We keep getting asked by teaching workshops and maker clubs for something to show hands-free control. What I want is a tabletop model of a powered wheelchair that someone steers with their eyes, using sensor glasses, with no wire between wearer and chair. Nobody rides it, but it should look like a wheelchair: padded seat and back, armrests, footplate. We'd sell about ten sets a year. The clubs have hand tools and a pillar drill, so they must be able to change cells and wheels themselves.

It lives in a 240 mm cube locker with the glasses parked on the seat, and the set should stay under 1 kg. On a flat classroom floor it needs to do at least 1 m/s with 100 g on the seat, and turn on the spot between desks. People will lean a hand on it, so 50 N on the seat or an armrest mustn't break anything. Chair and glasses both have to last 3 hours on a charge. The clubs already own 12 V adaptors with 5.5 x 2.1 mm plugs for the chair; the glasses should charge from USB-C. If the wearer hits a stop, or the chair loses contact with the glasses, drive power must be off within half a second. It should stop by itself for a wall ahead, and it mustn't go over backwards when a pupil slams it from reverse to forward.

Aim for about €150 a set in materials and bought parts, with no big one-off spend. We're an ordinary prototype and teaching-aid firm: printers, lathe and mills, sheet-metal and laser cutting, welding, a wood shop, an upholstery bench, electronics assembly, and the usual outside suppliers for moulding, casting, extrusion and circuit boards.

---

**What ten sets and a leaning hand decide**

Ten sets a year settles much of the making. A mould at €2,000 would add €200 to each set in the first year, more than the whole €150. So gears, tyres and electronic modules are bought from stock, and nearly all the rest is cut from sheet, bar or hide.

The hard load is the hand, not the driving. The chair weighs about 8.7 N without the glasses; the hand adds 50 N. On an armrest, 68 mm off centre and over the axle, it puts 50 × (95 + 68)/190 = 43 N on one wheel. With the wheel's own 3 N share, I design the axle for 46 N.

**Three points on the floor**

A steered front wheel with one driven rear axle needs a servo and a linkage and still can't turn on the spot. Two driven rear wheels with separate motors can, and a passive castor at the front completes the tripod. Two castors would be steadier: a push on the seat's front edge would tip the chair at about 12 N, against 5 N at a front corner with one. But four wheels under a stiff box rock on an uneven floor and can unload a driver. I take one castor, so the tipping has to be caught another way.

Two glides under the footplate's side edges do that, 2 mm off the floor. Their toes are 143 mm ahead of the axle, so the line from wheel to glide passes outside the seat's front corner and the armrest's front end, and a 50 N hand on either can't tip the chair over. It puts up to (50 × 64.3 − 8.7 × 38.3)/92.5 = 31 N on one glide. From a plain peg that could bend the 14.5 mm strip beside the first slit with 31 × 41/21.8 = 58 MPa, more than PVC stands. So each glide is a 3 mm fin that runs back under the box; at the front wall it sees 31 × 52/88 = 18 MPa. The cement on its last 16 mm, under the box, may be pulled with up to 31 × 52 × 6/(3 × 16²) = 13 MPa, so that joint is to be tested.

The wheels are stock 100 × 20 mm robot wheels at 190 mm track. Rolling 1 kg with a resistance of 0.05 takes 0.49 N, or 0.012 N m per wheel; I allow 0.006 more for friction in the wheel's bearing. A stock 1:48 gearmotor gives 0.02 N m continuously, 0.08 N m at stall and 300 rpm free. On a straight speed-torque line it runs at 300 × (1 − 0.018/0.08) = 232 rpm, which is 1.2 m/s.

**Keeping the nose down**

I estimate the mass centre at 24 mm ahead of the axle and 62 mm up. Weight holds the castor down with 8.7 × 24 = 209 N mm. A start at stall torque pushes with 2 × 0.08/0.05 = 3.2 N, which lifts with 3.2 × 62 = 198 N mm, less a little for spinning up the wheels. That is a balance with next to no margin, and slamming from reverse to forward roughly doubles the torque. So the nose will lift, and something must catch it.

A plain skid behind the axle drags forward at floor level while the chair is still rolling backward, which adds to the pitch. An acetal roller doesn't. A single one under the middle of the rear wall, 30 mm behind the axle, would let about 11 N on an armrest's rear end take the chair over backwards. So there are two, 12 mm across, 60 mm behind the axle and 67 mm off centre, and the armrest's end stays inside the line from wheel to roller. They are 2 mm off the floor, so they touch at about 2°.

With 50 N on the armrest's end, one roller takes (50 × 42.4 − 8.7 × 23.6)/58.5 = 33 N. Its turned pin is glued in a 3 mm PVC arm and presses the hole with about 20 MPa. The arm is cemented flat on the side wall. The backrest core is plywood because it stands high and behind the axle.

**A wheel that doesn't hang on a nylon shaft**

The gearmotor's shaft is nylon, 5.4 mm with flats at 3.7. With the wheel straight on it and its hub outside the wall, the middle of the tread would sit at least 22 mm from the gearbox: 46 × 22 = 1,012 N mm on a section modulus of about 10 mm³, near 100 MPa. Nylon won't carry that. So a turned aluminium stub axle takes the shaft's flats, runs in a plain ABS bush in the side wall, and carries the wheel. At the root of its 5.95 mm pin the stress is 46 × 19/20.7 = 42 MPa. A lip in the bush keeps the stub from leaving with the wheel.

**The box**

A folded aluminium box would be quick, but it would screen the radio inside it. A printed box would work, but everything would have to be wired down inside a tub. Flat 3 mm PVC panels are cheap, need no tooling, and let each wall be fitted out and soldered flat on the bench. They are routed, painted with glue faces masked, and cemented in 1 mm rebates that locate them. The base runs on 55 mm past the front wall as the footplate.

The box is 123 × 122 mm with 24 mm under it. The gearboxes leave 78.4 mm between them: the 43 mm motor driver fits there, with the 77 mm cell holder crosswise in front. The castor stem's axis is 8 mm behind the front wall, which stiffens the base there.

**Armrests and upholstery**

Each armrest core is a 12 × 3 mm strip spanning 88 mm between its front post and a bar across the back. A hand at mid-span gives 50 × 88/4 = 1,100 N mm, about 64 MPa with the edges rounded. PVC yields at around 50, so cores and posts are phenolic laminate, which bears 100 or more. The rear bar stays PVC: up to 55 N acts 25.5 mm outside the backrest's glued land, and 12 mm of height keeps that under 20 MPa.

Seat and back are a stiff core, a 10 mm routed foam pad and a leather cover, laser-cut flat and folded behind the core. That saves sewing and forming tools. An H-shaped cleat under the seat drops between the four walls and hooks under the backrest. Held at the front only by its weight, the seat would come off when someone lifts the chair by it. So a leather strap glued under its front edge sticks to the front wall with hook-and-loop tape: 4 cm² at the 5 N/cm² I allow hold 20 N, against the chair's 8.7. Pull the strap off, lift the nose 3°, draw the seat forward, and the box is open.

**Power, stopping and wires**

Two 18650 cells in series give 7.4 V and 3,500 mAh. Steady full speed with 100 g takes at least 1.5 × 0.018/0.08 = 0.34 A a motor; with 0.15 A for electronics that makes 0.83 A. Cells aged to 80% then last 3.5 × 0.8/0.83 = 3.4 hours, where 2,500 mAh ones would last 2.4. The jack takes 10 to 15 V into a charger on a carrier board, which also holds the fuse, the 5 V regulator and the radio controller. Its five plugs have different numbers of ways, so none fits another's socket. Only controller and plugs are drawn on the board yet; the rest, with the timer and transistor that follow, has to be laid out before release.

The controller must pulse a timer while run commands arrive. Without a pulse for 0.2 s, a transistor cuts the motor supply, which covers the stop button, a lost link and a hung program. The program keeps every such stop, and also starts up stopped: the chair runs only after the wearer has let go of the button, held it for 3 s and let go again, so it never runs with the button down. Each motor has a resettable fuse against a stall. An ultrasonic ranger looks out through the front wall. Base and rear wall have vents, and all chair wiring stays in the box.

The glasses are stock safety glasses. An infrared sensor at each end of the lens reads one eyelid, and an inertial board at the bridge adds head tilt. Cell, USB-C charger and switch sit on the right; controller and stop button on the left, with wires along the brow. Each side's circuit strip lies in a printed PA12 tray. The left one splays 15°, moving its rear edge 36.5 × sin 15° = 9 mm outward, away from the cheek.

The cell is only 120 mAh, to keep it small. It lasts 120/39 = 3.1 hours if the radio sleeps between short messages and the eye sensors are lit a tenth of the time.

**Order of assembly**

Glides, castor, driver supports and cell holder go on the base first. The fitted front, side and rear walls are cemented in, then driver and cells drop in from above. The rollers' arms are cemented to the side walls. Wheels slide on, each held by one M3 screw on a flat. The backrest is glued and dowelled on, the arms follow, and the seat hooks in last and is strapped down. The glasses are built separately.

**Check against the brief**

- Locker, 240 mm cube: met, 212 × 210 × 209 mm.
- Under 1 kg: not shown yet. I budget 920 g, which is what my piece list comes to; the carrier board's undrawn parts, a stronger castor and a larger glasses cell have to be added up against the other 80 g. Weigh the first one.
- 1 m/s with 100 g: met on calculation with charged cells, 1.2 m/s; to be tested as they run down. 1 m/s takes 5.2 V at the motors, so below about 6.6 V from the cells I expect a miss, and a driver that loses less than 1.4 V has to be found.
- Turning on the spot: met by the layout, in a circle of 2 × √(146² + 61²) = 317 mm, less than an aisle between desks.
- 50 N hand: seat, armrests and axles hold on calculation (the seat's core sees 50 × 116/4 = 1,450 N mm on 83 × 4²/6 = 221 mm³, or 7 MPa); the arms' shallow glued joints are to be tested. Glides and rollers keep the chair from tipping over, also on calculation; the glides' cemented joints are to be tested. Missed at the castor: a hand on the seat just ahead of it puts all 59 N on it, against a 5 kg (49 N) rating.
- 3 hours: to be tested for the chair, missed for the glasses with an aged cell. The chair's cells, aged to 80%, allow 3.5 × 0.8/3 = 0.93 A at most; I expect 0.83 A or more, so the real current is to be measured. The glasses: 3.1, only with a new cell and the sleeping program; with everything always on I expect about 40 minutes.
- Charging: met for the sockets, 5.5 × 2.1 jack and USB-C. To be tested for the chair: the charger on its carrier board is specified but not drawn.
- No wire to the wearer: met by the radio link; steering by eye is to be tested.
- Drive power off in 0.5 s: 0.2 s after the last pulse; to be tested with the program. There is no brake, so the chair rolls on. That the program keeps the stop is to be tested too.
- Stopping for a wall: to be tested. A reading every 0.1 s costs 120 mm at full speed, and 1 kg then rolls on for up to 1.2²/(2 × 0.72) = 1.0 m, so the program has to cut the drives over 1.1 m from the wall or hold the speed down.
- Not going over backwards: to be tested; the rollers should catch it at 2°.
- Club repairs: met for the chair's cells and wheels; missed for the glasses' cell, which is glued and soldered. Walls are cemented and can't be swapped.
- €150: not costed; materials and bought parts have to be priced for ten sets before release.
- No big one-off spend: met, no piece needs a mould.
- Looks: met, with 10 mm of foam on seat and back, two armrests and a 55 mm footplate.

Weak spots that stay open: about 5 N on a front corner of the seat still rocks the chair onto a glide (8.7 × 38.3/64.3). The 2 mm gap under glides and rollers will catch on thresholds. Whether the clubs can live with either is a question for the buyer, not answered yet. The seat strap's glue and tape are to be tested; until then the chair should be carried by its box.

**What has to change**

The model that follows has none of these yet, and all four hold up its release.

1. A castor rated above 6 kg (59/9.81 = 6.0) that fits under the box. It has to be found, or the room under the base changed for it.
2. A glasses cell of at least 150 mAh (3 × 39/0.8 = 146), clipped and plugged in, with the boost converter off it; the tray grows. The places of clip, plug and converter have to be worked out.
3. A motor driver that loses no more than 0.8 V, so that the chair still does 1 m/s with its cells down to 3 V each (6.0 − 5.2 = 0.8). It has to be found.
4. The carrier board's charger, fuse, regulator, timer and transistor. They have to be laid out.

design.py (build123d, millimetres) builds the pieces and their assembly, and ends with product, the parts list, where each made piece names the folder of its shop programs. Its other words: bodies: what moves as one, the first standing still; joins: how the copies of a body hold; joints: a tree, each at 0 in the pose drawn; after: joints that move first; holds_by: the pair that keeps a setting, or hand, or load; loose: taken away before the rest moves; rolls: how it runs on the floor; cables: drawn only; order: each copy with the way it comes from, and how far; show: about six seconds of the product at work; along: threaded on before the wire is fixed; yearly: how many are made in a year; spec: the ratings, loads, sizes and flows of such a product; drives: what moves each axis; tools: tool points with their payload. Part 1 of 3:

FILE: design.py
"""Tabletop model wheelchair and the sensor glasses that steer it. x forward, y to the chair's left, origin under the axle."""

import math

from build123d import *


# Box
SHEET = 3
BOX_W, BOX_REAR, BOX_FRONT = 122, -32, 91
FOOT_L = 55  # footplate, in one with the base
CLEAR, WALL_H = 24, 45
FLOOR = CLEAR + SHEET
BOX_TOP = FLOOR + WALL_H
SIDE = BOX_W / 2
INNER, INNER_REAR, INNER_FRONT = SIDE - SHEET, BOX_REAR + SHEET, BOX_FRONT - SHEET
SLIT_W, SLIT_FIRST, SLIT_PITCH, SLIT_ROWS = 2, 102, 14.5, 3
SLITS = [(-34, 25), (0, 17), (34, 25)]  # middle across the footplate, length
UPSTAND_W, UPSTAND_H, UPSTAND_R = 104, 40, 3  # the rear wall laps the backrest
REBATE, JOINT_PLAY = 1, 0.2  # the walls and the cell holder stand in rebates of the base, the side walls' ends in rebates of the end walls
WALL_FOOT = FLOOR - REBATE
GLIDE_X, GLIDE_H, GLIDE_FOOT, GLIDE_R, GLIDE_GAP = 75, 10, 12, 3, 2  # fins under the footplate's edges, clear of the floor, catch a forward tip
ROLLER_D, ROLLER_W, ROLLER_BORE, ROLLER_GAP, ROLLER_PLAY = 12, 5, 6.2, 2, 0.5  # two anti-tip rollers stop a backward pitch at 2 degrees
ROLLER_PIN_D, ROLLER_SPIGOT, ROLLER_HEAD_D, ROLLER_HEAD = 6, 5, 9, 1.5  # each pin's spigot is glued in an arm on the side wall
ROLLER_X, ROLLER_Y, ROLLER_Z = -60, SIDE + SHEET + (ROLLER_W + ROLLER_PLAY) / 2, ROLLER_GAP + ROLLER_D / 2
ROLLER_ARM_X, ROLLER_ARM_TOP, ROLLER_ARM_R = -15, 48, 5  # the arm ends behind the axle bush
VENT_W, VENT_L = 3, 14  # air enters beside the driver's sink and leaves by the rear wall
FLOOR_VENTS, REAR_VENTS = [(20, y) for y in (-33, -26, 26, 33)], [(y, 53.5) for y in (-52, -45, 45, 52)]
M3_HOLE, INSIDE_R, LEAD_IN = 3.4, 2, 0.5
DOWEL_D, DOWEL_HOLE, DOWEL_L, POST_DOWEL_L, DOWEL_Y = 3, 3.1, 6, 8, 25  # glued dowels place backrest, arms and cleat

# Wheels: the stock 100 x 20 robot wheel, with a 6 mm bore and an M3 screw in its hub
WHEEL_D, WHEEL_W, TRACK = 100, 20, 190
AXLE_Z = WHEEL_D / 2
RIM_D, RIM_LIP, RIM_ROOT, WEB_T, WEB_BLEND = 86, 1.5, 3, 4, 1.5
WEB_HOLES, WEB_HOLE_D, WEB_CIRCLE = 6, 21, 56
WHEEL_TURN = 7
HUB_D, HUB_BACK, INSERT_D, WHEEL_BORE = 16, 19, 11, 6
BOSS_D, BOSS_R, BOSS_Z, HUB_SCREW_D, HUB_SCREW_L = 7, 9, -13.5, 3, 8
RIBS, RIB_W, RIB_H, RIB_SET, RIB_SAG = 70, 2, 1.5, 0.8, 0.4  # the ribs end short of the side walls, and are a little hollow across
BEAD_D, BEAD = 94, 0.3  # moulded line round each side wall
BUSH_D, BUSH_T, BUSH_SEAT, BUSH_BORE, BUSH_PLAY = 26, 3, 18, 12, 0.1  # a greased plain bearing
BUSH_OUT = TRACK / 2 - HUB_BACK - SIDE - 1  # its nose reaches the hub, and takes the wheel's overhang off the motor's shaft
BUSH_LIP, LIP_BORE, END_PLAY = 2.5, 8.5, 0.3  # the lip keeps the stub axle on the motor's shaft
STUB_D, STUB_COLLAR, STUB_PIN, STUB_FLAT = BUSH_BORE - BUSH_PLAY, 8, WHEEL_BORE - 0.05, 2.5  # flat for the hub's screw, from the axis
STUB_GAP, STUB_L, STUB_FLAT_L = 0.9, 39, 20  # air to the gearbox, lengths
STUB_JOURNAL = SHEET + BUSH_OUT - BUSH_LIP - END_PLAY - STUB_GAP
STUB_SHOULDER = TRACK / 2 - HUB_BACK - INNER - STUB_GAP
SOCKET_D, SOCKET_FLAT, SOCKET_R = 5.7, 3.8, 1  # for the TT gear motor's 5.4 shaft with flats at 3.7

# TT gear motor
TT_L, TT_W, TT_T, TT_BOX, TT_NOSE = 70, 22.5, 18.8, 37.6, 11.3
TT_SHAFT, TT_FLAT, TT_OUT, TT_WALL = 5.4, 3.7, 9, 1.2
TT_HX, TT_HY, TT_LUG = 20.5, 17.5, 14.3
TT_END = TT_LUG + 2.7 - TT_L
TT_TAG_Y, TT_TAG_Z, TT_TAG_W = 7, 4.5, 2.2
TT_CAN_R, TT_CAN_T, STRAP_W, STRAP_SPAN = 10.1, 15.1, 5.4, TT_W + 1.8
TIE_X, TIE_W, TIE_T = 36, 2.5, 1  # cable tie round the motor and its two leads
PTC_D, PTC_T, PTC_PITCH, PTC_LEG, PTC_WIRE = 7.4, 3, 5.1, 3, 0.5  # resettable fuse on the upper tag
SOCKET_DEPTH = TT_OUT - STUB_GAP

# Castor, sized to the room under the base
CASTOR_STEM = 12
CASTOR_X, CASTOR_TRAIL, CASTOR_D, CASTOR_W, CASTOR_HOLE = 80, 8, 17, 7, 5.5

# Upholstery: a core, a foam pad with a round shoulder, and a flat-cut cover whose four flaps fold behind the core and meet in mitred seams
HIDE, FOAM, SHOULDER_R, SHOULDER_TURN, CORE_R, SEAM = 1, 10, 18, 55, 1.5, 0.45
WRAP, LAND_PLAY = 18, 0.5  # the hems lie in a rebate of the core, so that the frame is glued to the bare land between them
CORE_T = SHEET + HIDE
CUSHION = CORE_T + FOAM + HIDE
SHOULDER_FLAT = (FOAM - SHOULDER_R + (SHOULDER_R - CORE_R) * math.cos(math.radians(SHOULDER_TURN))) / math.sin(math.radians(SHOULDER_TURN))
CUSHION_FOLDS = [(SHOULDER_R, SHOULDER_TURN, SHOULDER_FLAT), (CORE_R, 90 - SHOULDER_TURN, SHEET - CORE_R),  # radius, angle, the flat after it
                 (CORE_R, 90, WRAP - HIDE - CORE_R)]
BACK_H, BACK_REAR = 137, INNER_REAR
SEAT_L, SEAT_REAR = 120, BACK_REAR + CUSHION + 0.5
SEAT_X, SEAT_TOP = SEAT_REAR + SEAT_L / 2, BOX_TOP + CUSHION
BACK_Z, UPSTAND_DOWEL_Z = BOX_TOP + BACK_H / 2, BOX_TOP + UPSTAND_H - 8
FLAP_DROP, FLAP_TUCK, FLAP_R = 20, 12, 1
CLEAT_W, CLEAT_BAR, CLEAT_PLAY = 10, 16, 0.3  # the cleat fits between all four walls, and its rails hook under the backrest
CATCH_Y, CATCH_W, CATCH_H, CATCH_TUCK = 7, 20, 24, 10  # a strap holds the seat's front down, between ranger and rocker
TAPE_L, TAPE_T, TAPE_DROP = 20, 1.2, 3  # hook-and-loop tape between strap and front wall

# Arms
ARM_L, ARM_W, ARM_X, ARM_Z, ARM_WRAP, ARM_R = 108, 14, 15.5, 161, 5, 1
ARM_Y = SIDE + ARM_W / 2
ARM_FOLDS = [(ARM_R, 90, SHEET - 2 * ARM_R), (ARM_R, 90, ARM_WRAP - HIDE - ARM_R)]
BLOCK, BLOCK_T, BLOCK_X, BLOCK_Z, BLOCK_CHEEK = 14, 7, 53, 63, 1.2
POST_W, POST_SLOT = 9, SHEET + JOINT_PLAY  # the post's foot is glued and dowelled in a slot of the block
POST_X, POST_Y, POST_FOOT = BLOCK_X + POST_W / 2, SIDE + BLOCK_T - BLOCK_CHEEK - POST_SLOT / 2, BLOCK_Z - BLOCK / 2
MORTISE, TENON_W, TENON_R, HEM_PLAY = 2, 6, 1.6, 0.5  # post and support pass the hems and enter the arm's core
TENON_TOP = ARM_Z + HIDE + MORTISE
SUPPORT_H, SUPPORT_OUT = 12, 73.5
SUPPORT_X, SUPPORT_Z = BOX_REAR + SHEET / 2, ARM_Z - SUPPORT_H / 2  # one bar across the back carries both arms
HEM_NOTCHES = [(SUPPORT_X - ARM_X, SHEET + 2 * HEM_PLAY), (POST_X - ARM_X, POST_W + 2 * HEM_PLAY)]  # middle, length
HEM_OPEN = ARM_W - 2 * (HIDE + ARM_R) - HEM_PLAY
ARM_SEAM_X, ARM_SEAM = POST_X + POST_W / 2 + 1.5 - ARM_X, 0.3  # seam across the cover, ahead of the post

# Front wall
CAN_D, CAN_H, CAN_PITCH, CAN_OUT, CAN_HOLE = 16, 12, 26, 5.5, 16.4  # HC-SR04 ranger
RANGER_Y, RANGER_Z, RANGER_L, RANGER_W = -34, 55.5, 45, 20
RANGER_X = BOX_FRONT + CAN_OUT - CAN_H
PIN, PIN_RISE, PIN_OUT, HOUSING_L = 0.64, 4, 6, 14  # 2.54 header; the ranger's is angled and points down, with its socket housing on
ROCKER_Y, ROCKER_Z, ROCKER_PIVOT = 31.5, 50, 0.75
ROCKER_CUT_L, ROCKER_CUT_W, ROCKER_CUT_R = 13.5, 8.5, 0.5  # cut-out of a 15 x 10.5 rocker switch
ROCKER_PANEL, ROCKER_RECESS = 1.5, (19, 13, 2)  # the wall is thinned inside for its catches
LAMP_Y, LAMP_Z, LAMP_HOLE = 47.5, (44.5, 57.5), 5.2  # 5 mm lamps: red, blue

# Inside the box
PCB, PITCH, XH_PITCH, PIN_HOLE = 1.6, 2.54, 2.5, 1
SPACER_H, SPACER_HOLE = 3, 3.2  # snap-in board supports
JACK_Y, JACK_Z, JACK_HOLE = 49.5, 37, 8.2  # 5.5 x 2.1 panel socket, M8
DRIVER_X, DRIVER, DRIVER_HOLES = 9, 43, 37  # L298N module
DRIVER_Z = FLOOR + SPACER_H
POWER_Y, HEADER_X, HEADER_Y, CLAMP_PITCH = 7.5, -18.5, -7.7, 5
HOLDER_X, HOLDER_L, HOLDER_W, HOLDER_H, HOLDER_FLOOR, CELL_PITCH = 53.5, 77, 41, 20, 1.5, 20  # 2 x 18650
CELL_D, CELL_L, HOLDER_WALL, HOLDER_SIDE = 18.4, 65, 1.5, 1.1
CELL_Z = WALL_FOOT + HOLDER_FLOOR + CELL_D / 2
SPRING_WIRE, CONTACT_H, EYELET_D, EYELET_T = 0.7, 1.5, 2.5, 0.4
HOLDER_ROOM = HOLDER_L - 2 * HOLDER_WALL
SPRING_ROOM = HOLDER_ROOM - CONTACT_H - CELL_L
GUARD_Z, GUARD_L, GUARD_W = 30.5, 36, 6  # protection board, on the holder's left end
GUARD_PAD = {name: (HOLDER_X + x, HOLDER_L / 2 + 1, GUARD_Z) for name, x in (("P+", -16), ("P-", -12), ("B-", -3), ("B+", 3), ("BM", 16))}
PROBE_D, PROBE_L, PROBE_Y = 2.4, 6, 18  # thermistor, glued in the holder against the rear cell
PROBE_X, PROBE_Z = HOLDER_X - CELL_PITCH / 2 + math.sqrt(CELL_D * PROBE_D), WALL_FOOT + HOLDER_FLOOR + PROBE_D / 2
WASHER_T, MOTOR_SCREW_L, NUT_H = 0.5, 30, 3
POWER_WIRE, MOTOR_WIRE, SIGNAL_WIRE, FINE_WIRE = 1.3, 1.2, 1, 0.8  # 22, 24, 26 and 30 AWG
CARRIER_L, CARRIER_W, CARRIER_R, CARRIER_RIM = 96, 40, 2, 4
CARRIER_X, CARRIER_Y, CARRIER_Z = INNER_REAR + SPACER_H, -8, 48
MINI_L, MINI_W, MINI_ROWS, MINI_PINS = 34.2, 25.6, 9 * PITCH, 8  # D1 mini controller
MINI_AT = (-22.5, -4)
SOCKET_ROW, XH_H, MIDDLE_SPACER = 15.5, 9.8, 3  # JST XH; no two sockets have the same number of ways
SOCKETS = {"jack": ((34.5, -14), 2), "pack": ((33, SOCKET_ROW), 3), "ranger": ((-33.7, SOCKET_ROW), 4), "panel": ((16, SOCKET_ROW), 6),
           "driver": ((-13.9, SOCKET_ROW), 9)}  # middle, ways

# Glasses, in their own frame: origin on the seat under the middle of the brow bar
GLASSES_AT, GLASSES_TURN = (31.5, -1.5, SEAT_TOP - 0.4), -4
BROW_R, BROW_T, BROW_H, GLASSES_HALF = 125, 4, 4.5, 65
BROW_LINE = [(0, 37.5), (13, 37), (26, 35), (43, 31.5), (54, 29.5), (66, 29)]  # across, height of its lower edge
END_FRONT, END_KNEE, SHIELD_FRONT, SHIELD_REAR, SHIELD_LOW = -17.5, -24, -15.7, -33, 8  # end pieces and the side shields under them
END_LOW, END_TOP, HINGE_X, HINGE_Y, TEMPLE_T, LUG_T = 25, 33.5, -34, 60, 2.5, 2
FOLD_RIGHT, FOLD_LEFT = 101, 96.5
LENS_T, LENS_SET, LENS_HALF = 1.5, 1.5, 57
LENS_FOOT = [(11, 2.5), (16, 0), (30, 0), (44, 2.5), (LENS_HALF, 6.5)]
NOSE_TOP, NOSE_R = 26, 3.5
STRIP_T, PAD_HOLE, PAD_PITCH, SOLDER = 1, 0.8, 2, 1  # clipped pins stand SOLDER proud of a strip
STRIP_FRONT, STRIP_R = -9, 1  # both strips are laid out in the glasses' x and z
POWER_STRIP, CONTROL_STRIP = (-38, 11, END_TOP), (-54, -4.5, 29.5)  # rear, lower and upper edge
CONTROL_FRONT, CONTROL_TAB = -19.5, 9  # ahead of this edge only a tab runs on to the eye sensor
MOUNT_WALL, MOUNT_ROOM = 0.8, 1.5  # each strip lies in a tray that covers its solder side
MOUNT_T = MOUNT_WALL + MOUNT_ROOM
MOUNT_LIP = (-25, 10, 2)  # middle, length and reach of the lip that lies on the frame's end piece
SPLAY = 15  # the control strip turns out about the end piece's front, clear of the cheek
EYE_PIN_X, EYE_Z, EYE_TURN, EYE_L, EYE_W = -13, (28.3, 22), 24, 25, 8  # height right, left
EYE_GAP = (2.9, 1.7)  # from the bend of its pins to the strip
SLIDE_AT, SLIDE_L, SLIDE_H, SLIDE_W, SLIDE_PITCH, SLIDE_TRAVEL = (-23, 30.5), 12.7, 5.5, 5.5, 3, 4
CHARGER_AT, POUCH_AT, BOOST_AT = (-29.5, 17.5), (-12, 14), (-11.5, 17)
POUCH_W, POUCH_H, POUCH_T = 15, 17.5, 5  # a 501520 cell
POWER_PADS = {"charger": ((-31.5, 25.4), (1, 0), 2), "boost": ((-22.3, 25.4), (1, 0), 3),  # middle, way, count, pitch
              "brow": ((EYE_PIN_X + PITCH, 29.1), (0, -1), 4, PAD_PITCH)}
CONTROL_PADS = {"brow": ((-25, 27.3), (-1, 0), 4, PAD_PITCH), "tilt": ((-25, 23.8), (-1, 0), 4, PAD_PITCH)}
HEAD_MINI_AT, BUTTON_AT = (-36.7, 8.6), (-43, 26.9)
BUTTON_PINS, BUTTON_LEGS, BUTTON_BACK, LEG_HOLE = 4.5, 7, 2.5, 1.3  # PTS645 angled switch: two terminals, and two bracket legs behind them
BUTTON_TOP, BUTTON_MIDDLE, BUTTON_TRAVEL = 2.6, 4, 0.25  # its body's face and the plunger's height over the strip
BRIDGE_X, TILT_Z, TILT_L, TILT_W = -4.5, 36, 15.5, 11.5  # the inertial board stands behind the bridge, clear of the forehead

LOW = (Align.CENTER, Align.CENTER, Align.MIN)
HIGH = (Align.CENTER, Align.CENTER, Align.MAX)


def row(middle, way, count, pitch=PITCH):
    """Places in a straight line about their middle."""
    return [(middle[0] + way[0] * pitch * (k - (count - 1) / 2), middle[1] + way[1] * pitch * (k - (count - 1) / 2)) for k in range(count)]


def corners(middle, length, width):
    return [(middle[0] + i * length / 2, middle[1] + j * width / 2) for i in (-1, 1) for j in (-1, 1)]


DRIVER_SPACERS = corners((DRIVER_X, 0), DRIVER_HOLES, DRIVER_HOLES)
CARRIER_HOLES = [*corners((0, 0), CARRIER_L - 2 * CARRIER_RIM, CARRIER_W - 2 * CARRIER_RIM), (MIDDLE_SPACER, CARRIER_W / 2 - CARRIER_RIM)]
CARRIER_SPACERS = [(CARRIER_Y + x, CARRIER_Z + y) for x, y in CARRIER_HOLES]
POST_DOWELS = row((POST_X, BLOCK_Z), (0, 1), 2, BLOCK / 2)
UPSTAND_DOWELS, SUPPORT_DOWELS = (row((0, z), (1, 0), 2, 2 * DOWEL_Y) for z in (UPSTAND_DOWEL_Z, SUPPORT_Z))
BACK_DOWELS = [(y, BACK_Z - z) for y, z in UPSTAND_DOWELS + SUPPORT_DOWELS]  # on the core, seen from behind
SEAT_DOWELS = row((0, 0), (0, 1), 2, 2 * DOWEL_Y)
MOTOR_SCREWS = row((TT_HX, AXLE_Z), (0, 1), 2, TT_HY)
CANS = row((RANGER_Y, RANGER_Z), (1, 0), 2, CAN_PITCH)


# The box: flat pieces, drawn as they lie on the router, walls with their heights above the floor


def make_base():
    with BuildPart() as base:
        with BuildSketch():
            with Locations((BOX_REAR, 0)):
                Rectangle(BOX_FRONT + FOOT_L - BOX_REAR, BOX_W, align=(Align.MIN, Align.CENTER))
            for y, length in SLITS:
                with Locations(*[(SLIT_FIRST + k * SLIT_PITCH, y) for k in range(SLIT_ROWS)]):
                    SlotOverall(length, SLIT_W, rotation=90, mode=Mode.SUBTRACT)
            with Locations(*FLOOR_VENTS):
                SlotOverall(VENT_L, VENT_W, mode=Mode.SUBTRACT)
        extrude(amount=SHEET)
        with BuildSketch(Plane.XY.offset(SHEET)):  # rebates for the four walls, and the holder's seat
            with Locations((BOX_REAR, 0)):
                Rectangle(BOX_FRONT - BOX_REAR, BOX_W, align=(Align.MIN, Align.CENTER))
            with Locations((INNER_REAR, 0)):
                Rectangle(INNER_FRONT - JOINT_PLAY - INNER_REAR, 2 * INNER, align=(Align.MIN, Align.CENTER), mode=Mode.SUBTRACT)
            with Locations((HOLDER_X, 0)):
                RectangleRounded(HOLDER_W + 2 * JOINT_PLAY, HOLDER_L + 2 * JOINT_PLAY, INSIDE_R)
        extrude(amount=-REBATE, mode=Mode.SUBTRACT)
        with Locations(*DRIVER_SPACERS):
            Hole(SPACER_HOLE / 2)
        with Locations((CASTOR_X, 0)):
            Hole(CASTOR_HOLE / 2)
    return base.part


def make_side_wall():
    with BuildPart() as wall:
        with BuildSketch():
            with Locations((INNER_REAR - REBATE, WALL_FOOT)):
                Rectangle(INNER_FRONT - INNER_REAR + 2 * REBATE, BOX_TOP - WALL_FOOT, align=Align.MIN)
        extrude(amount=SHEET)
        with Locations((0, AXLE_Z)):
            Hole(BUSH_SEAT / 2)
        with Locations(*MOTOR_SCREWS):
            Hole(M3_HOLE / 2)
        with Locations(*POST_DOWELS):
            Hole(DOWEL_HOLE / 2)
    return wall.part


def end_rebates():
    """Where the side walls enter an end wall."""
    with BuildSketch() as rebates:
        with GridLocations(SIDE + INNER, 0, 2, 1):
            Rectangle(SHEET, BOX_TOP, align=(Align.CENTER, Align.MIN))
    return rebates.sketch.moved(Pos(0, 0, SHEET))


def make_front_wall():
    """Its outer face lies on z = 0, so x runs to the chair's right."""
    with BuildPart() as wall:
        with BuildSketch():
            with Locations((0, WALL_FOOT)):
                Rectangle(BOX_W, BOX_TOP - WALL_FOOT, align=(Align.CENTER, Align.MIN))
            with Locations((-ROCKER_Y, ROCKER_Z)):
                RectangleRounded(ROCKER_CUT_W, ROCKER_CUT_L, ROCKER_CUT_R, mode=Mode.SUBTRACT)
        extrude(amount=SHEET)
        extrude(end_rebates(), amount=-REBATE, mode=Mode.SUBTRACT)
        with BuildSketch(Plane.XY.offset(ROCKER_PANEL)):
            with Locations((-ROCKER_Y, ROCKER_Z)):
                RectangleRounded(*ROCKER_RECESS, rotation=90)
        extrude(amount=SHEET, mode=Mode.SUBTRACT)
        with Locations(*[(-y, z) for y, z in CANS]):
            Hole(CAN_HOLE / 2)
        with Locations(*[(-LAMP_Y, z) for z in LAMP_Z]):
            Hole(LAMP_HOLE / 2)
    return wall.part


def make_rear_wall():
    with BuildPart() as wall:
        with BuildSketch() as outline:
            with Locations((0, WALL_FOOT)):
                Rectangle(BOX_W, BOX_TOP - WALL_FOOT, align=(Align.CENTER, Align.MIN))
                Rectangle(UPSTAND_W, BOX_TOP + UPSTAND_H - WALL_FOOT, align=(Align.CENTER, Align.MIN))
            fillet(outline.vertices().filter_by_position(Axis.X, 1 - SIDE, SIDE - 1), UPSTAND_R)
            with Locations(*REAR_VENTS):
                SlotOverall(VENT_L, VENT_W, rotation=90, mode=Mode.SUBTRACT)
        extrude(amount=SHEET)
        extrude(end_rebates(), amount=-REBATE, mode=Mode.SUBTRACT)
        with Locations(*CARRIER_SPACERS):
            Hole(SPACER_HOLE / 2)
        with Locations(*UPSTAND_DOWELS):
            Hole(DOWEL_HOLE / 2)
        with Locations((JACK_Y, JACK_Z)):
            Hole(JACK_HOLE / 2)
    return wall.part


def make_heel_roller():
    with BuildPart() as roller:
        Cylinder(ROLLER_D / 2, ROLLER_W)
        chamfer(roller.edges().filter_by(GeomType.CIRCLE), LEAD_IN)
        Hole(ROLLER_BORE / 2)
    return roller.part


def make_roller_pin():
    """Turned, with a head; the roller arm's outer face is z = 0."""
    with BuildPart() as pin:
        Cylinder(ROLLER_PIN_D / 2, ROLLER_W + ROLLER_PLAY, align=LOW)
        with Locations((0, 0, ROLLER_W + ROLLER_PLAY)):
            Cylinder(ROLLER_HEAD_D / 2, ROLLER_HEAD, align=LOW)
        Cylinder(ROLLER_SPIGOT / 2, SHEET, align=HIGH)
    return pin.part


def make_roller_arm():
    """It lies on the side wall's outer face, and its end stays inside the roller's outline."""
    rear, front, low, high = ROLLER_X - ROLLER_ARM_R, ROLLER_X + ROLLER_ARM_R, ROLLER_Z - ROLLER_ARM_R, ROLLER_Z + ROLLER_ARM_R
    with BuildPart() as arm:
        with BuildSketch() as outline:
            Polygon((rear, low), (front, low), (ROLLER_ARM_X, CLEAR), (ROLLER_ARM_X, ROLLER_ARM_TOP), (BOX_REAR, ROLLER_ARM_TOP), (rear, high), align=None)
            fillet(outline.vertices(), ROLLER_ARM_R)
        extrude(amount=SHEET)
        with Locations((ROLLER_X, ROLLER_Z)):
            Hole((ROLLER_SPIGOT + 0.1) / 2)
    return arm.part


def make_glide():
    """A fin that stands on edge under the base, flush with its side and its front."""
    toe = BOX_FRONT + FOOT_L
    with BuildPart() as glide:
        with BuildSketch() as outline:
            Polygon((GLIDE_X, CLEAR - GLIDE_H), (toe - GLIDE_FOOT, GLIDE_GAP), (toe, GLIDE_GAP), (toe, CLEAR), (GLIDE_X, CLEAR), align=None)
            fillet(outline.vertices().group_by(Axis.Y)[0], GLIDE_R)
        extrude(amount=SHEET)
    return glide.part


def make_arm_post():
    with BuildPart() as post:
        with BuildSketch():
            with Locations((POST_X, POST_FOOT)):
                Rectangle(POST_W, TENON_TOP - POST_FOOT, align=(Align.CENTER, Align.MIN))
        extrude(amount=SHEET)
        with Locations(*POST_DOWELS):
            Hole(DOWEL_HOLE / 2)
    return post.part


def make_arm_support():
    with BuildPart() as bar:
        with BuildSketch() as outline:
            with Locations((0, SUPPORT_Z)):
                Rectangle(2 * SUPPORT_OUT, SUPPORT_H)
            with Locations((-ARM_Y, ARM_Z), (ARM_Y, ARM_Z)):
                Rectangle(TENON_W, TENON_TOP - ARM_Z, align=(Align.CENTER, Align.MIN))
            fillet(outline.vertices().group_by(Axis.Y)[1].filter_by_position(Axis.X, 1 - SUPPORT_OUT, SUPPORT_OUT - 1), TENON_R)
        extrude(amount=SHEET)
        with Locations(*SUPPORT_DOWELS):
            Hole(DOWEL_HOLE / 2)
    return bar.part


def make_post_block():
    """It lies on the wall at y = 0, and is turned over for the other side; the slot is open to the rear, at x = 0."""
    with BuildPart() as block:
        with BuildSketch():
            Rectangle(BLOCK, BLOCK_T, align=Align.MIN)
            with Locations((0, POST_Y - SIDE)):
                SlotCenterToCenter(2 * POST_W, POST_SLOT, mode=Mode.SUBTRACT)
        extrude(amount=BLOCK / 2, both=True)
        with BuildSketch(Plane.XZ):
            with Locations(*[(x - BLOCK_X, z - BLOCK_Z) for x, z in POST_DOWELS]):
                Circle(DOWEL_HOLE / 2)
        extrude(amount=SIDE - POST_Y, mode=Mode.SUBTRACT)
    return block.part


# Upholstery: the core's top is z = 0 for pad and cover


def fold_line(folds):
    """A cover's inside in section, outward from the edge of its flat top: start, middle and end of each fold, and the end of the flat after it."""
    x = z = slope = 0
    line = []
    for radius, angle, flat in folds:
        centre = (x - radius * math.sin(slope), z - radius * math.cos(slope))
        slopes = [slope + part * math.radians(angle) for part in (0, 0.5, 1)]
        arc = [(centre[0] + radius * math.sin(s), centre[1] + radius * math.cos(s)) for s in slopes]
        slope = slopes[-1]
        x, z = arc[-1][0] + flat * math.cos(slope), arc[-1][1] - flat * math.sin(slope)
        line.append((*arc, (x, z)))
    return line


def flat_top(length, width, folds):
    """Half the length and half the width of what stays flat."""
    run = HIDE + max(x for fold in fold_line(folds) for x, _ in fold)
    return length / 2 - run, width / 2 - run


def pad(length, width):
    """A slab whose top falls to all four edges in an arc, the arcs meeting in mitres."""
    with BuildPart() as slab:
        for plane, half, mode in zip((Plane.XZ, Plane.YZ), flat_top(length, width, CUSHION_FOLDS), (Mode.ADD, Mode.INTERSECT)):
            shoulder, edge = [[(half + x, FOAM + z) for x, z in fold] for fold in fold_line(CUSHION_FOLDS[:2])]
            with BuildSketch(plane):
                with BuildLine():
                    Polyline(edge[2], (0, 0), (0, FOAM), shoulder[0])
                    ThreePointArc(*shoulder[:3])
                    Line(*shoulder[2:])
                    ThreePointArc(*edge[:3])
                make_face()
                mirror(about=Plane.YZ)
            extrude(amount=max(length, width), both=True, mode=mode)
    return slab.part


def core(length, width, dowels):
    """Drawn with its back up: the cover folds round these edges, and the land stands level with its hems."""
    with BuildPart() as board:
        Box(length - 2 * HIDE, width - 2 * HIDE, SHEET, align=LOW)
        fillet(board.faces().sort_by(Axis.Z)[-1].edges(), CORE_R)
        Box(length - 2 * (WRAP + LAND_PLAY), width - 2 * (WRAP + LAND_PLAY), CORE_T, align=LOW)
        with Locations(*dowels):
            Hole(DOWEL_HOLE / 2)
    return board.part


def cover_flap(half, folds):
    """One flap as it lies when folded, out along x from an edge of this half length; its ends are mitred, and cut square to the leather."""
    reach = WRAP + SHOULDER_R
    back = min(WRAP, half - 2 * SEAM)
    with BuildLine(Plane.XZ.offset(half + reach)) as section:
        for fold in fold_line(folds):
            ThreePointArc(*fold[:3])
            Line(*fold[2:])
    with BuildPart() as mitres:
        with BuildSketch():
            Polygon(*[(x, side * (half - SEAM + x)) for x, side in ((-back, -1), (reach, -1), (reach, 1), (-back, 1))], align=None)
        extrude(amount=reach, both=True)
    inside = Shell.extrude(section.wire(), (0, 2 * (half + reach), 0)) & mitres.part
    return Solid.thicken(Shell(inside.faces()), -HIDE)


def cover(length, width, folds, top):
    a, b = flat_top(length, width, folds)
    flaps = [(a, cover_flap(b, folds), 0), (b, cover_flap(a, folds), 90)]
    with BuildPart() as hide:
        with Locations((0, 0, top)):
            Box(2 * a, 2 * b, HIDE, align=LOW)
            for out, flap, angle in flaps:
                with PolarLocations(out, 2, angle):
                    add(flap)
    return hide.part


def make_seat_core():
    return core(SEAT_L, BOX_W, SEAT_DOWELS)


def make_seat_pad():
    return pad(SEAT_L, BOX_W)


def make_seat_cover():
    return cover(SEAT_L, BOX_W, CUSHION_FOLDS, FOAM)


def make_seat_cleat():
    """Two rails along the side walls, and a bar across them under the seat's middle, which is the origin."""
    with BuildPart() as cleat:
        with BuildSketch() as outline:
            with Locations(((INNER_REAR + INNER_FRONT) / 2 - SEAT_X, 0)):
                with GridLocations(0, 2 * (INNER - CLEAT_PLAY) - CLEAT_W, 1, 2):
                    Rectangle(INNER_FRONT - INNER_REAR - 2 * CLEAT_PLAY, CLEAT_W)
            Rectangle(CLEAT_BAR, 2 * (INNER - CLEAT_W))
            fillet(outline.vertices(), INSIDE_R)
        extrude(amount=SHEET)
        with Locations(*SEAT_DOWELS):
            Hole(DOWEL_HOLE / 2)
    return cleat.part


def make_seat_strap():
    """One leg is glued under the seat's front, the other hangs before the front wall; the fold is the origin."""
    with BuildPart() as strap:
        Box(CATCH_TUCK, CATCH_W, HIDE, align=(Align.MIN, Align.CENTER, Align.MAX))
        Box(HIDE, CATCH_W, CATCH_H, align=(Align.MIN, Align.CENTER, Align.MAX))
    return strap.part


def make_back_core():
    return core(BOX_W, BACK_H, BACK_DOWELS)


def make_back_pad():
    return pad(BOX_W, BACK_H)


def make_back_cover():
    return cover(BOX_W, BACK_H, CUSHION_FOLDS, FOAM)


def make_back_flap():
    """A strip folded back on itself about the y axis; the short leg is glued behind the backrest, the long one hangs over it."""
    outer = FLAP_R + HIDE
    with BuildPart() as flap:
        with BuildSketch(Plane.XZ):
            Circle(outer)
            Circle(FLAP_R, mode=Mode.SUBTRACT)
            Rectangle(outer, 2 * outer, align=(Align.MAX, Align.CENTER), mode=Mode.SUBTRACT)
            with Locations((0, -outer)):
                Rectangle(FLAP_DROP - outer, HIDE, align=(Align.MAX, Align.MIN))
            with Locations((0, outer)):
                Rectangle(FLAP_TUCK - outer, HIDE, align=Align.MAX)
        extrude(amount=SIDE, both=True)
    return flap.part


def make_arm_core():
    """Drawn with its underside up. It has the post's mortise for either hand."""
    with BuildPart() as board:
        Box(ARM_L - 2 * HIDE, ARM_W - 2 * HIDE, SHEET, align=LOW)
        fillet(board.edges().filter_by(Plane.XY), ARM_R)
        with BuildSketch(Plane.XY.offset(SHEET)):
            with Locations((POST_X - ARM_X, POST_Y - ARM_Y), (POST_X - ARM_X, ARM_Y - POST_Y)):
                SlotCenterToCenter(POST_W, POST_SLOT)
            with Locations((SUPPORT_X - ARM_X, 0)):
                SlotCenterToCenter(TENON_W, POST_SLOT, rotation=90)
        extrude(amount=-MORTISE, mode=Mode.SUBTRACT)
    return board.part


def make_arm_cover():
    folded = cover(ARM_L, ARM_W, ARM_FOLDS, 0)
    with BuildPart() as hide:
        add(folded)
        with BuildSketch(Plane.XY.offset(-SHEET)):
            for x, length in HEM_NOTCHES:
                with Locations((x, 0)):
                    Rectangle(length, HEM_OPEN)
        extrude(amount=-HIDE, mode=Mode.SUBTRACT)
        with BuildSketch(Plane.YZ.offset(ARM_SEAM_X)):
            with Locations((0, -SHEET / 2)):
                Rectangle(2 * ARM_W, SHEET + HIDE, align=(Align.CENTER, Align.MIN))
                RectangleRounded(ARM_W - 2 * ARM_SEAM, SHEET + 2 * (HIDE - ARM_SEAM), ARM_R + HIDE - ARM_SEAM, mode=Mode.SUBTRACT)
        extrude(amount=ARM_SEAM / 2, both=True, mode=Mode.SUBTRACT)
    return hide.part


# Axles: z points outward


def make_stub_axle():
    """It takes the motor's shaft at z = 0, runs in the bush, and carries the wheel against its collar."""
    with BuildPart() as stub:
        Cylinder(STUB_D / 2, STUB_JOURNAL, align=LOW)
        Cylinder(STUB_COLLAR / 2, STUB_SHOULDER, align=LOW)
        Cylinder(STUB_PIN / 2, STUB_L, align=LOW)
        chamfer([face.outer_wire().edge() for face in stub.faces().filter_by(Axis.Z)], LEAD_IN)
        with BuildSketch() as socket:
            Circle(SOCKET_D / 2)
            Rectangle(SOCKET_FLAT, SOCKET_D, mode=Mode.INTERSECT)
            fillet(socket.vertices(), SOCKET_R)
        extrude(amount=SOCKET_DEPTH, mode=Mode.SUBTRACT)
        Cone(SOCKET_D / 2 + LEAD_IN, 0, SOCKET_D / 2 + LEAD_IN, align=LOW, mode=Mode.SUBTRACT)
        with Locations((0, STUB_FLAT, STUB_L)):
            Box(WHEEL_BORE, WHEEL_BORE, STUB_FLAT_L, align=(Align.CENTER, Align.MIN, Align.MAX), mode=Mode.SUBTRACT)
    return stub.part


def make_axle_bush():
    """Its flange lies on the wall at z = 0."""
    with BuildPart() as bush:
        Cylinder(BUSH_D / 2, BUSH_T, align=LOW)
        Cylinder(HUB_D / 2, BUSH_OUT, align=LOW)
        Cylinder((BUSH_SEAT - BUSH_PLAY) / 2, SHEET, align=HIGH)
        chamfer(bush.faces().sort_by(Axis.Z)[0].edges() + bush.faces().sort_by(Axis.Z)[-1].edges(), LEAD_IN)
        with Locations(Plane.XY.offset(-SHEET).rotated((180, 0, 0))):
            CounterSinkHole(BUSH_BORE / 2, BUSH_BORE / 2 + LEAD_IN, SHEET + BUSH_OUT - BUSH_LIP, counter_sink_angle=90)
        Hole(LIP_BORE / 2)
    return bush.part


# Strip mounts, each drawn as its strip lies: the strip's back is z = 0


def strip_mount(rear, front, low, top, splay):
    """A tray with a fence below and behind the strip. A wedge under it gives the splay, and a lip lies on the frame's end piece."""
    aft, left, right = math.copysign(1, rear - front), min(rear, front), max(rear, front)
    lip_x, lip_length, lip_reach = MOUNT_LIP
    with BuildPart() as mount:
        with BuildSketch(Plane.XY.offset(STRIP_T)):
            with Locations((left - MOUNT_WALL * (aft < 0), low - MOUNT_WALL)):
                RectangleRounded(right - left + MOUNT_WALL, top - low + MOUNT_WALL, STRIP_R, align=Align.MIN)
        extrude(amount=-STRIP_T - MOUNT_T)
        with Locations(((left + right) / 2, (low + top) / 2)):
            Box(right - left, top - low, STRIP_T, align=LOW, mode=Mode.SUBTRACT)
            Box(right - left - 2 * MOUNT_WALL, top - low - 2 * MOUNT_WALL, MOUNT_ROOM, align=HIGH, mode=Mode.SUBTRACT)
        on_frame = Pos(-aft * END_FRONT, 0, -MOUNT_T) * Rot(0, aft * splay, 0)
        if splay:
            with BuildSketch(Plane.XZ.offset(-SHIELD_LOW)):
                heel = (on_frame * Pos(END_FRONT - SHIELD_REAR, 0, 0)).position
                Polygon((-END_FRONT, -MOUNT_T), (heel.X, heel.Z), (heel.X, MOUNT_WALL - MOUNT_T), (-END_FRONT, MOUNT_WALL - MOUNT_T), align=None)
            extrude(amount=END_TOP - SHIELD_LOW, dir=(0, 1, 0))
        with Locations(on_frame * Pos(aft * (END_FRONT - lip_x), END_TOP, -lip_reach)):
            Box(lip_length, MOUNT_WALL, lip_reach + MOUNT_WALL, align=(Align.CENTER, Align.MIN, Align.MIN))
    return mount.part


def make_power_mount():
    rear, low, top = POWER_STRIP
    return strip_mount(rear, END_FRONT, low, top, 0)


def make_control_mount():
    rear, low, top = CONTROL_STRIP
    return strip_mount(-rear, -CONTROL_FRONT, low, top, SPLAY)


# Circuit boards


def mini_pins(middle):
    """The controller's pins where it lies along x."""
    return [p for y in (-MINI_ROWS / 2, MINI_ROWS / 2) for p in row((middle[0], middle[1] + y), (1, 0), MINI_PINS)]


def socket_pins(name):
    middle, ways = SOCKETS[name]
    return row(middle, (1, 0), ways, XH_PITCH)


def make_carrier_board():
    with BuildPart() as board:
        with BuildSketch():
            RectangleRounded(CARRIER_L, CARRIER_W, CARRIER_R)
        extrude(amount=PCB)
        with Locations(*CARRIER_HOLES):
            Hole(SPACER_HOLE / 2)
        with Locations(*mini_pins(MINI_AT), *[p for name in SOCKETS for p in socket_pins(name)]):
            Hole(PIN_HOLE / 2)
    return board.part


def make_power_strip():
    """On the right of the glasses: switch, right eye sensor and the pads of the power chain."""
    rear, low, top = POWER_STRIP
    with BuildPart() as board:
        with BuildSketch():
            with Locations((rear, low)):
                RectangleRounded(STRIP_FRONT - rear, top - low, STRIP_R, align=Align.MIN)
        extrude(amount=STRIP_T)
        wire_pads = [p for pads in POWER_PADS.values() for p in row(*pads)]
        with Locations(*row(SLIDE_AT, (1, 0), 3, SLIDE_PITCH), *wire_pads):
            Hole(PAD_HOLE / 2)
        with Locations(*row((EYE_PIN_X, EYE_Z[0]), (0, 1), 3)):
            Hole(PIN_HOLE / 2)
    return board.part


def turned_over(points):
    """The left strip faces the other way, so its x runs to the rear."""
    return [(-x, z) for x, z in points]


def make_control_strip():
    """On the left of the glasses: controller, stop button and left eye sensor."""
    rear, low, top = CONTROL_STRIP
    with BuildPart() as board:
        with BuildSketch() as outline:
            with Locations((-CONTROL_FRONT, low)):
                Rectangle(CONTROL_FRONT - rear, top - low, align=Align.MIN)
            with Locations((-STRIP_FRONT, EYE_Z[1])):
                Rectangle(STRIP_FRONT - CONTROL_FRONT, CONTROL_TAB, align=(Align.MIN, Align.CENTER))
            fillet(outline.vertices(), STRIP_R)
        extrude(amount=STRIP_T)
        with Locations(*turned_over(mini_pins(HEAD_MINI_AT) + row(BUTTON_AT, (1, 0), 2, BUTTON_PINS) + row((EYE_PIN_X, EYE_Z[1]), (0, 1), 3))):
            Hole(PIN_HOLE / 2)
        with Locations(*turned_over(row((BUTTON_AT[0], BUTTON_AT[1] - BUTTON_BACK), (1, 0), 2, BUTTON_LEGS))):
            Hole(LEG_HOLE / 2)
        with Locations(*turned_over([p for pads in CONTROL_PADS.values() for p in row(*pads)])):
            Hole(PAD_HOLE / 2)
    return board.part


# Bought: robot wheel. z points outward along the axle


def make_wheel_centre():
    rim, hub, face, web = RIM_D / 2, HUB_D / 2, WHEEL_W / 2, WEB_T / 2
    with BuildPart() as centre:
        with BuildSketch(Plane.XZ) as section:
            Polygon((0, -HUB_BACK), (hub, -HUB_BACK), (hub, -web), (rim - RIM_ROOT, -web), (rim - RIM_LIP, -face), (rim, -face),
                    (rim, face), (rim - RIM_LIP, face), (rim - RIM_ROOT, web), (hub, web), (hub, face), (0, face), align=None)
            fillet(section.vertices().filter_by_position(Axis.Y, -web, web), WEB_BLEND)
            fillet(section.vertices().filter_by_position(Axis.X, hub, hub).sort_by(Axis.Y)[-1], LEAD_IN)
        revolve(axis=Axis.Z)
        with PolarLocations(WEB_CIRCLE / 2, WEB_HOLES):
            Hole(WEB_HOLE_D / 2)
        with BuildSketch(Plane.XZ.offset(-BOSS_R)):
            with Locations((0, BOSS_Z)):
                Circle(BOSS_D / 2)
        extrude(amount=BOSS_R)
        Hole(INSERT_D / 2)
        with Locations(Location((0, BOSS_R, BOSS_Z), (-90, 0, 0))):
            Hole(HUB_SCREW_D / 2, BOSS_R)
    return centre.part


def make_tyre():
    root, crest, face = WHEEL_D / 2 - RIB_H, WHEEL_D / 2, WHEEL_W / 2
    with BuildPart() as rib:
        with BuildSketch(Plane.XZ):
            with BuildLine():
                Polyline((crest, face - RIB_SET), (root - 1, face - RIB_SET), (root - 1, RIB_SET - face), (crest, RIB_SET - face))
                SagittaArc((crest, RIB_SET - face), (crest, face - RIB_SET), RIB_SAG)
            make_face()
        extrude(amount=RIB_W / 2, both=True)
        Cylinder(crest, WHEEL_W, mode=Mode.INTERSECT)
    with BuildPart() as tyre:
        with BuildSketch(Plane.XZ) as section:
            with Locations((RIM_D / 2, 0)):
                Rectangle(root - RIM_D / 2, WHEEL_W, align=(Align.MIN, Align.CENTER))
            fillet(section.vertices().group_by(Axis.X)[-1], RIB_SET - 0.2)
            with Locations((BEAD_D / 2, -face), (BEAD_D / 2, face)):
                Rectangle(BEAD, 2 * BEAD, mode=Mode.SUBTRACT)
        revolve(axis=Axis.Z)
        with PolarLocations(0, RIBS):
            add(rib.part)
    return tyre.part


def make_hub_insert():
    with BuildPart() as insert:
        with Locations((0, 0, -HUB_BACK)):
            Cylinder(INSERT_D / 2, HUB_BACK + WHEEL_W / 2, align=LOW)
        Hole(WHEEL_BORE / 2)
        with Locations(Location((0, BOSS_R, BOSS_Z), (-90, 0, 0))):
            Hole(HUB_SCREW_D / 2, BOSS_R)
    return insert.part


# Bought: TT gear motor. The shaft is the z axis, the motor lies at -x


def make_gearbox():
    middle = TT_NOSE - TT_BOX / 2
    with BuildPart() as box:
        with Locations((middle, 0)):
            Box(TT_BOX, TT_W, TT_T, align=LOW)
        fillet(box.edges().filter_by(Axis.Z).group_by(Axis.X)[-1], 5)
        fillet(box.edges().filter_by(Axis.Z).group_by(Axis.X)[0], 1.5)
        chamfer(box.faces().sort_by(Axis.Z)[-1].edges() + box.faces().sort_by(Axis.Z)[0].edges(), 0.5)
        with BuildSketch(Plane.XY.offset(TT_T / 2 + 2)):  # seam of the two halves
            with Locations((middle, 0)):
                Rectangle(50, 50)
                RectangleRounded(TT_BOX - 0.6, TT_W - 0.6, 4.7, mode=Mode.SUBTRACT)
        extrude(amount=0.3, mode=Mode.SUBTRACT)
        with BuildSketch(Plane.YZ.offset(TT_NOSE - TT_BOX)):  # neck round the motor
            with Locations((0, TT_T / 2)):
                Circle(TT_W / 2 - 0.1)
                Rectangle(TT_W, TT_T - 1.5, mode=Mode.INTERSECT)
                Circle(TT_CAN_R, mode=Mode.SUBTRACT)
        extrude(amount=-5)
        with BuildSketch(Plane.XY.offset(TT_T / 2)):  # front lug
            with Locations((TT_LUG - 3, 0)):
                SlotCenterToCenter(6, 5.4)
        extrude(amount=1.5, both=True)
        with Locations((0, 0, TT_T)):  # ring round the shaft
            Cylinder(4.5, 0.8)
        with Locations((-11, 0)):  # locating peg
            Cylinder(2, 2, align=HIGH)
        with Locations(*[(-16, y, TT_T / 2) for y in (TT_W / 2 - 0.1, 0.1 - TT_W / 2)]):  # hooks for the strap
            Box(2, 1.8, 3)
        with Locations((TT_LUG, 0), (-TT_HX, TT_HY / 2), (-TT_HX, -TT_HY / 2)):
            Hole(1.55)
        with Locations((0, 0, TT_T + 1)):
            Hole(TT_SHAFT / 2 + 0.1, TT_T + 1 - TT_WALL)
    return box.part


def make_motor():
    with BuildPart() as motor:
        with BuildSketch(Plane.YZ.offset(TT_NOSE - TT_BOX)):
            with Locations((0, TT_T / 2)):
                Circle(TT_CAN_R)
                Rectangle(TT_W, TT_CAN_T, mode=Mode.INTERSECT)
        extrude(amount=TT_END + 3 - TT_NOSE + TT_BOX)
        with Locations(Location((TT_END + 2, 0, TT_T / 2), (0, 90, 0))):  # rear bearing
            Cylinder(3, 2)
        with Locations(*[(TT_END + 1.5, y, TT_T / 2 + z) for y, z in ((TT_TAG_Y, TT_TAG_Z), (-TT_TAG_Y, -TT_TAG_Z))]):  # solder tags
            Box(3, TT_TAG_W, 0.4)
    return motor.part


def make_motor_strap():
    with BuildPart() as strap:
        with Locations((TT_END, 0, TT_T / 2)):
            Box(-14 - TT_END, STRAP_SPAN, STRAP_W, align=(Align.MIN, Align.CENTER, Align.CENTER))
        with Locations((TT_END + 1, 0, TT_T / 2)):
            Box(60, TT_W + 0.2, 6, align=(Align.MIN, Align.CENTER, Align.CENTER), mode=Mode.SUBTRACT)
        with Locations((-16, 0, TT_T / 2)):  # windows that catch the hooks
            Box(2.4, TT_W + 4, 3.4, mode=Mode.SUBTRACT)
    return strap.part


def make_motor_shaft():
    with BuildPart() as shaft:
        with BuildSketch(Plane.XY.offset(TT_WALL)):  # round in its bearings
            Circle(TT_SHAFT / 2)
        extrude(amount=TT_T - TT_WALL)
        with BuildSketch(Plane.XY.offset(TT_T)):
            Circle(TT_SHAFT / 2)
            Rectangle(TT_FLAT, TT_SHAFT, mode=Mode.INTERSECT)
        extrude(amount=TT_OUT)
        chamfer(shaft.faces().sort_by(Axis.Z)[-1].edges(), 0.3)
    return shaft.part


def make_motor_capacitor():
    """Its legs reach across to the motor's two tags."""
    with BuildPart() as capacitor:
        with BuildSketch(Plane.YZ.offset(TT_END)):
            with Locations((0, TT_T / 2)):
                Rectangle(2 * math.hypot(TT_TAG_Y, TT_TAG_Z) + 1, 0.5, rotation=math.degrees(math.atan2(TT_TAG_Z, TT_TAG_Y)))
        extrude(amount=-0.5)
        with Locations(Location((TT_END - 1.25, 0, TT_T / 2), (0, 90, 0))):
            Cylinder(2.2, 2)
    return capacitor.part


def make_motor_fuse():
    """A disc on two legs, which end at x = 0: the lower is soldered to the motor's tag, the upper takes the red lead under a sleeve."""
    with BuildPart() as fuse:
        with Locations((PTC_LEG + PTC_D / 2, PTC_PITCH / 2)):
            Cylinder(PTC_D / 2, PTC_T)
        fillet(fuse.edges().filter_by(GeomType.CIRCLE), 1)
        with BuildSketch(Plane.YZ):
            with Locations((0, 0), (PTC_PITCH, 0)):
                Circle(PTC_WIRE / 2)
        extrude(amount=PTC_LEG + PTC_D / 2)
    return fuse.part


def make_cable_tie():
    """Drawn closed round the motor's can, its strap and a lead above and below, with the tail cut off."""
    shoulder = math.sqrt(TT_CAN_R**2 - (TT_CAN_T / 2) ** 2) + 0.1
    quarter = [(TT_CAN_T / 2, shoulder), (STRAP_W / 2, STRAP_SPAN / 2), (MOTOR_WIRE / 2, STRAP_SPAN / 2 + MOTOR_WIRE)]
    upper = quarter + [(-x, y) for x, y in quarter[::-1]]
    bundle = upper + [(-x, -y) for x, y in upper]
    with BuildPart() as tie:
        with BuildSketch():
            Polygon(*bundle, align=None)
            offset(amount=TIE_T, kind=Kind.INTERSECTION)
            Polygon(*bundle, align=None, mode=Mode.SUBTRACT)
        extrude(amount=TIE_W / 2, both=True)
        with Locations((0, STRAP_SPAN / 2 + MOTOR_WIRE)):  # ratchet head
            Box(5, 3.6, 4.7, align=(Align.CENTER, Align.MIN, Align.CENTER))
    return tie.part


# Bought: swivel castor with an M5 stem. It bears on the base at z = 0


def make_castor_stem():
    with BuildPart() as stem:
        Cylinder(2.5, CASTOR_STEM, align=LOW)
        Cylinder(7, 3, align=HIGH)  # cap of the ball race
        chamfer(stem.edges().filter_by(GeomType.CIRCLE).group_by(Axis.Z)[-1], 0.4)
        Cylinder(2, 5.3, align=HIGH)  # king pin and its rivet head
        with Locations((0, 0, -5.3)):
            Cylinder(3, 0.8, align=HIGH)
    return stem.part


def make_castor_fork():
    axle = (-CASTOR_TRAIL, CASTOR_D / 2 - CLEAR)
    with BuildPart() as fork:
        with BuildSketch(Plane.XZ):
            Polygon((5, -4), (-8, -4), (axle[0] - 3, axle[1]), (axle[0] + 2.2, axle[1] - 2), align=None)
            with Locations(axle):
                Circle(3)
        extrude(amount=CASTOR_W / 2 + 1.4, both=True)
        with Locations((0, 0, -5.2)):
            Box(30, CASTOR_W + 0.8, CLEAR, align=HIGH, mode=Mode.SUBTRACT)
        with Locations((0, 0, -3.05)):  # crown
            Cylinder(7.5, 2.15, align=HIGH)
        Hole(2.05, 5.2)
        with Locations(Location((axle[0], 0, axle[1]), (90, 0, 0))):  # riveted axle
            Cylinder(1.5, CASTOR_W + 4)
    return fork.part


def make_castor_wheel():
    with BuildPart() as wheel:
        Cylinder(CASTOR_D / 2, CASTOR_W)
        fillet(wheel.edges().filter_by(GeomType.CIRCLE), 1.5)
        Hole(1.55)
    return wheel.part

# Bought: the chair's electric parts


def make_ranger_board():
    """The cans stand on z = 0."""
    with BuildPart() as board:
        Box(RANGER_L, RANGER_W, PCB, align=HIGH)
        with BuildSketch():  # crystal
            with Locations((0, -7)):
                SlotOverall(10, 4)
        extrude(amount=CAN_H - CAN_OUT - SHEET)
        with Locations(*[(x, -1, -PCB) for x in (-15, 0, 15)]):  # chips
            Box(4, 9, 1.6, align=HIGH)
        with Locations((0, RANGER_W / 2 - 1.5, -PCB)):  # angled header
            Box(4 * PITCH, PITCH, 2.5, align=HIGH)
            with GridLocations(PITCH, 0, 4, 1):
                Box(PIN, PIN, PIN_RISE + PIN / 2, align=HIGH)
                with Locations((0, 0, -PIN_RISE)):
                    Box(PIN, 1.5 + PIN_OUT, PIN, align=(Align.CENTER, Align.MIN, Align.CENTER))
        with GridLocations(RANGER_L - 4, RANGER_W - 3.5, 2, 2):
            Hole(0.9)
    return board.part


def make_ranger_plug():
    """The socket housing on the ranger's pins."""
    with BuildPart() as housing:
        with Locations((0, RANGER_W / 2, -PCB - PIN_RISE)):
            Box(4 * PITCH, HOUSING_L, PITCH, align=(Align.CENTER, Align.MIN, Align.CENTER))
            with GridLocations(PITCH, 0, 4, 1):
                Box(PIN, PIN_OUT, PIN, align=(Align.CENTER, Align.MIN, Align.CENTER), mode=Mode.SUBTRACT)
    return housing.part


def make_ranger_can():
    with BuildPart() as can:
        Cylinder(CAN_D / 2, CAN_H, align=LOW)
        fillet(can.faces().sort_by(Axis.Z)[-1].edges(), 0.5)
        with Locations((0, 0, CAN_H)):
            Hole(CAN_D / 2 - 1.6, 1)
    return can.part


def make_ranger_mesh():
    with BuildPart() as mesh:
        with Locations((0, 0, CAN_H - 1)):
            Cylinder(CAN_D / 2 - 1.6, 0.4, align=LOW)
    return mesh.part


def make_rocker_housing():
    """Its rim lies on the wall at z = 0."""
    with BuildPart() as housing:
        Box(15, 10.5, 1.5, align=LOW)
        fillet(housing.edges().filter_by(Axis.Z), 1)
        chamfer(housing.faces().sort_by(Axis.Z)[-1].edges(), 0.5)
        Box(ROCKER_CUT_L - 0.3, ROCKER_CUT_W - 0.3, 10.5, align=HIGH)
        with BuildSketch(Plane.XZ):  # catches
            end = ROCKER_CUT_L / 2 - 0.2
            Polygon((end, -ROCKER_PANEL + 0.2), (end + 0.7, -ROCKER_PANEL - 0.6), (end, -7), align=None)
            mirror(about=Plane.YZ)
        extrude(amount=1.9, both=True)
        with Locations((0, 0, -5)):  # well for the rocker
            Box(ROCKER_CUT_L - 1.7, ROCKER_CUT_W - 1.7, 8, align=LOW, mode=Mode.SUBTRACT)
        with Locations(Location((0, 0, ROCKER_PIVOT), (90, 0, 0))):
            Cylinder(0.65, ROCKER_CUT_W - 0.8, mode=Mode.SUBTRACT)
        with Locations((0, 0, -10.5), (5, 0, -10.5)):  # tabs
            Box(0.8, 2.8, 6, align=HIGH)
    return housing.part


def make_rocker():
    with BuildPart() as rocker:
        with BuildSketch(Plane.XZ):
            with BuildLine():
                Polyline((5, 6.5), (5.7, 3), (5.2, -0.5), (-4.9, -1.5), (-5.4, 2))
                RadiusArc((-5.4, 2), (5, 6.5), -16)
            make_face()
        extrude(amount=ROCKER_CUT_W / 2 - 1, both=True)
        with Locations(Location((0, 0, ROCKER_PIVOT), (90, 0, 0))):
            Cylinder(0.6, ROCKER_CUT_W - 0.9)
    return rocker.part


def make_lamp():
    with BuildPart() as lamp:
        Cylinder(2.5, 8.6, align=LOW)
        fillet(lamp.faces().sort_by(Axis.Z)[-1].edges(), 2.45)
        Cylinder(2.9, 1, align=LOW)
        with GridLocations(PITCH, 0, 2, 1):
            Box(0.5, 0.5, 4, align=HIGH)
    return lamp.part


def make_jack():
    with BuildPart() as jack:
        Cylinder(5, 2, align=LOW)
        Cylinder(4, 8, align=HIGH)
        Cylinder(3.25, 10, align=HIGH)
        with Locations((0, 0, 2)):
            Hole(2.85, 9)
        with Locations((0, 0, -7)):  # centre pin
            Cylinder(1, 8, align=LOW)
        with GridLocations(4, 0, 2, 1):  # tags
            with Locations((0, 0, -10)):
                Box(0.5, 2, 3, align=HIGH)
    return jack.part


def make_driver_board():
    with BuildPart() as board:
        Box(DRIVER, DRIVER, PCB, align=LOW)
        with GridLocations(DRIVER_HOLES, DRIVER_HOLES, 2, 2):
            Hole(SPACER_HOLE / 2)
    return board.part


def make_driver_bridge():
    """The bridge chip on its finned sink, with the diodes and the regulator."""
    with BuildPart() as bridge:
        with Locations((13, 0, PCB)):
            Box(15, 23, 24, align=LOW)
            with Locations((1.5, 0)):
                with GridLocations(0, 4.3, 1, 5):
                    Box(12, 2.8, 24, align=LOW, mode=Mode.SUBTRACT)
        with Locations((3.25, 0, PCB)):
            Box(4.5, 20, 17, align=LOW)
        with Locations((-2, 0, PCB)):
            Box(6, 6.5, 2.3, align=LOW)
        with Locations((9.5, 0, PCB)):
            with GridLocations(3, 27, 3, 2):
                Box(2.5, 4.5, 2.2, align=LOW)
    return bridge.part


def make_driver_capacitor():
    with BuildPart() as capacitor:
        Cylinder(3.2, 8, align=LOW)
        fillet(capacitor.faces().sort_by(Axis.Z)[-1].edges(), 0.5)
    return capacitor.part


def terminal(ways):
    """A screw terminal whose mouths face -y."""
    with BuildPart() as block:
        Box(ways * CLAMP_PITCH, 7.5, 10, align=LOW)
        chamfer(block.edges().filter_by(Axis.X).group_by(Axis.Z)[-1], 1.2)
        with GridLocations(CLAMP_PITCH, 0, ways, 1):
            with Locations((0, 0, 10)):
                Hole(1.8, 1.5)
            with Locations((0, -3.75, 4)):
                Box(3.2, 2, 3.2, mode=Mode.SUBTRACT)
    return block.part


def make_motor_terminal():
    return terminal(2)


def make_supply_terminal():
    return terminal(3)


def make_driver_header():
    """Six pins with their socket housing on."""
    with BuildPart() as header:
        Box(PITCH, 6 * PITCH, 16, align=LOW)
    return header.part


def make_controller_board():
    """D1 mini on its two pin rows; the aerial is at -x."""
    # Both copies have their pins clipped to the same length
    with BuildPart() as mini:
        with BuildSketch(Plane.XY.offset(2.5)) as outline:
            Rectangle(MINI_L, MINI_W)
            fillet(outline.vertices().group_by(Axis.X)[0], 3.5)
        extrude(amount=1)
        with GridLocations(0, MINI_ROWS, 1, 2):
            Box(MINI_PINS * PITCH, PITCH, 2.5, align=LOW)
        with Locations(*[(x, y, -STRIP_T - SOLDER) for x, y in mini_pins((0, 0))]):
            Box(PIN, PIN, STRIP_T + SOLDER + 4.5, align=LOW)
        with Locations((MINI_L / 2 - 3, 0, 3.5)):  # USB socket
            Box(6, 7.5, 2.6, align=LOW)
    return mini.part


def make_controller_radio():
    with BuildPart() as radio:
        with Locations((-5, 0, 3.5)):
            Box(24, 16, 0.8, align=LOW)
        with Locations((-1.5, 0, 3.5)):  # shield
            Box(15, 12, 3, align=LOW)
    return radio.part
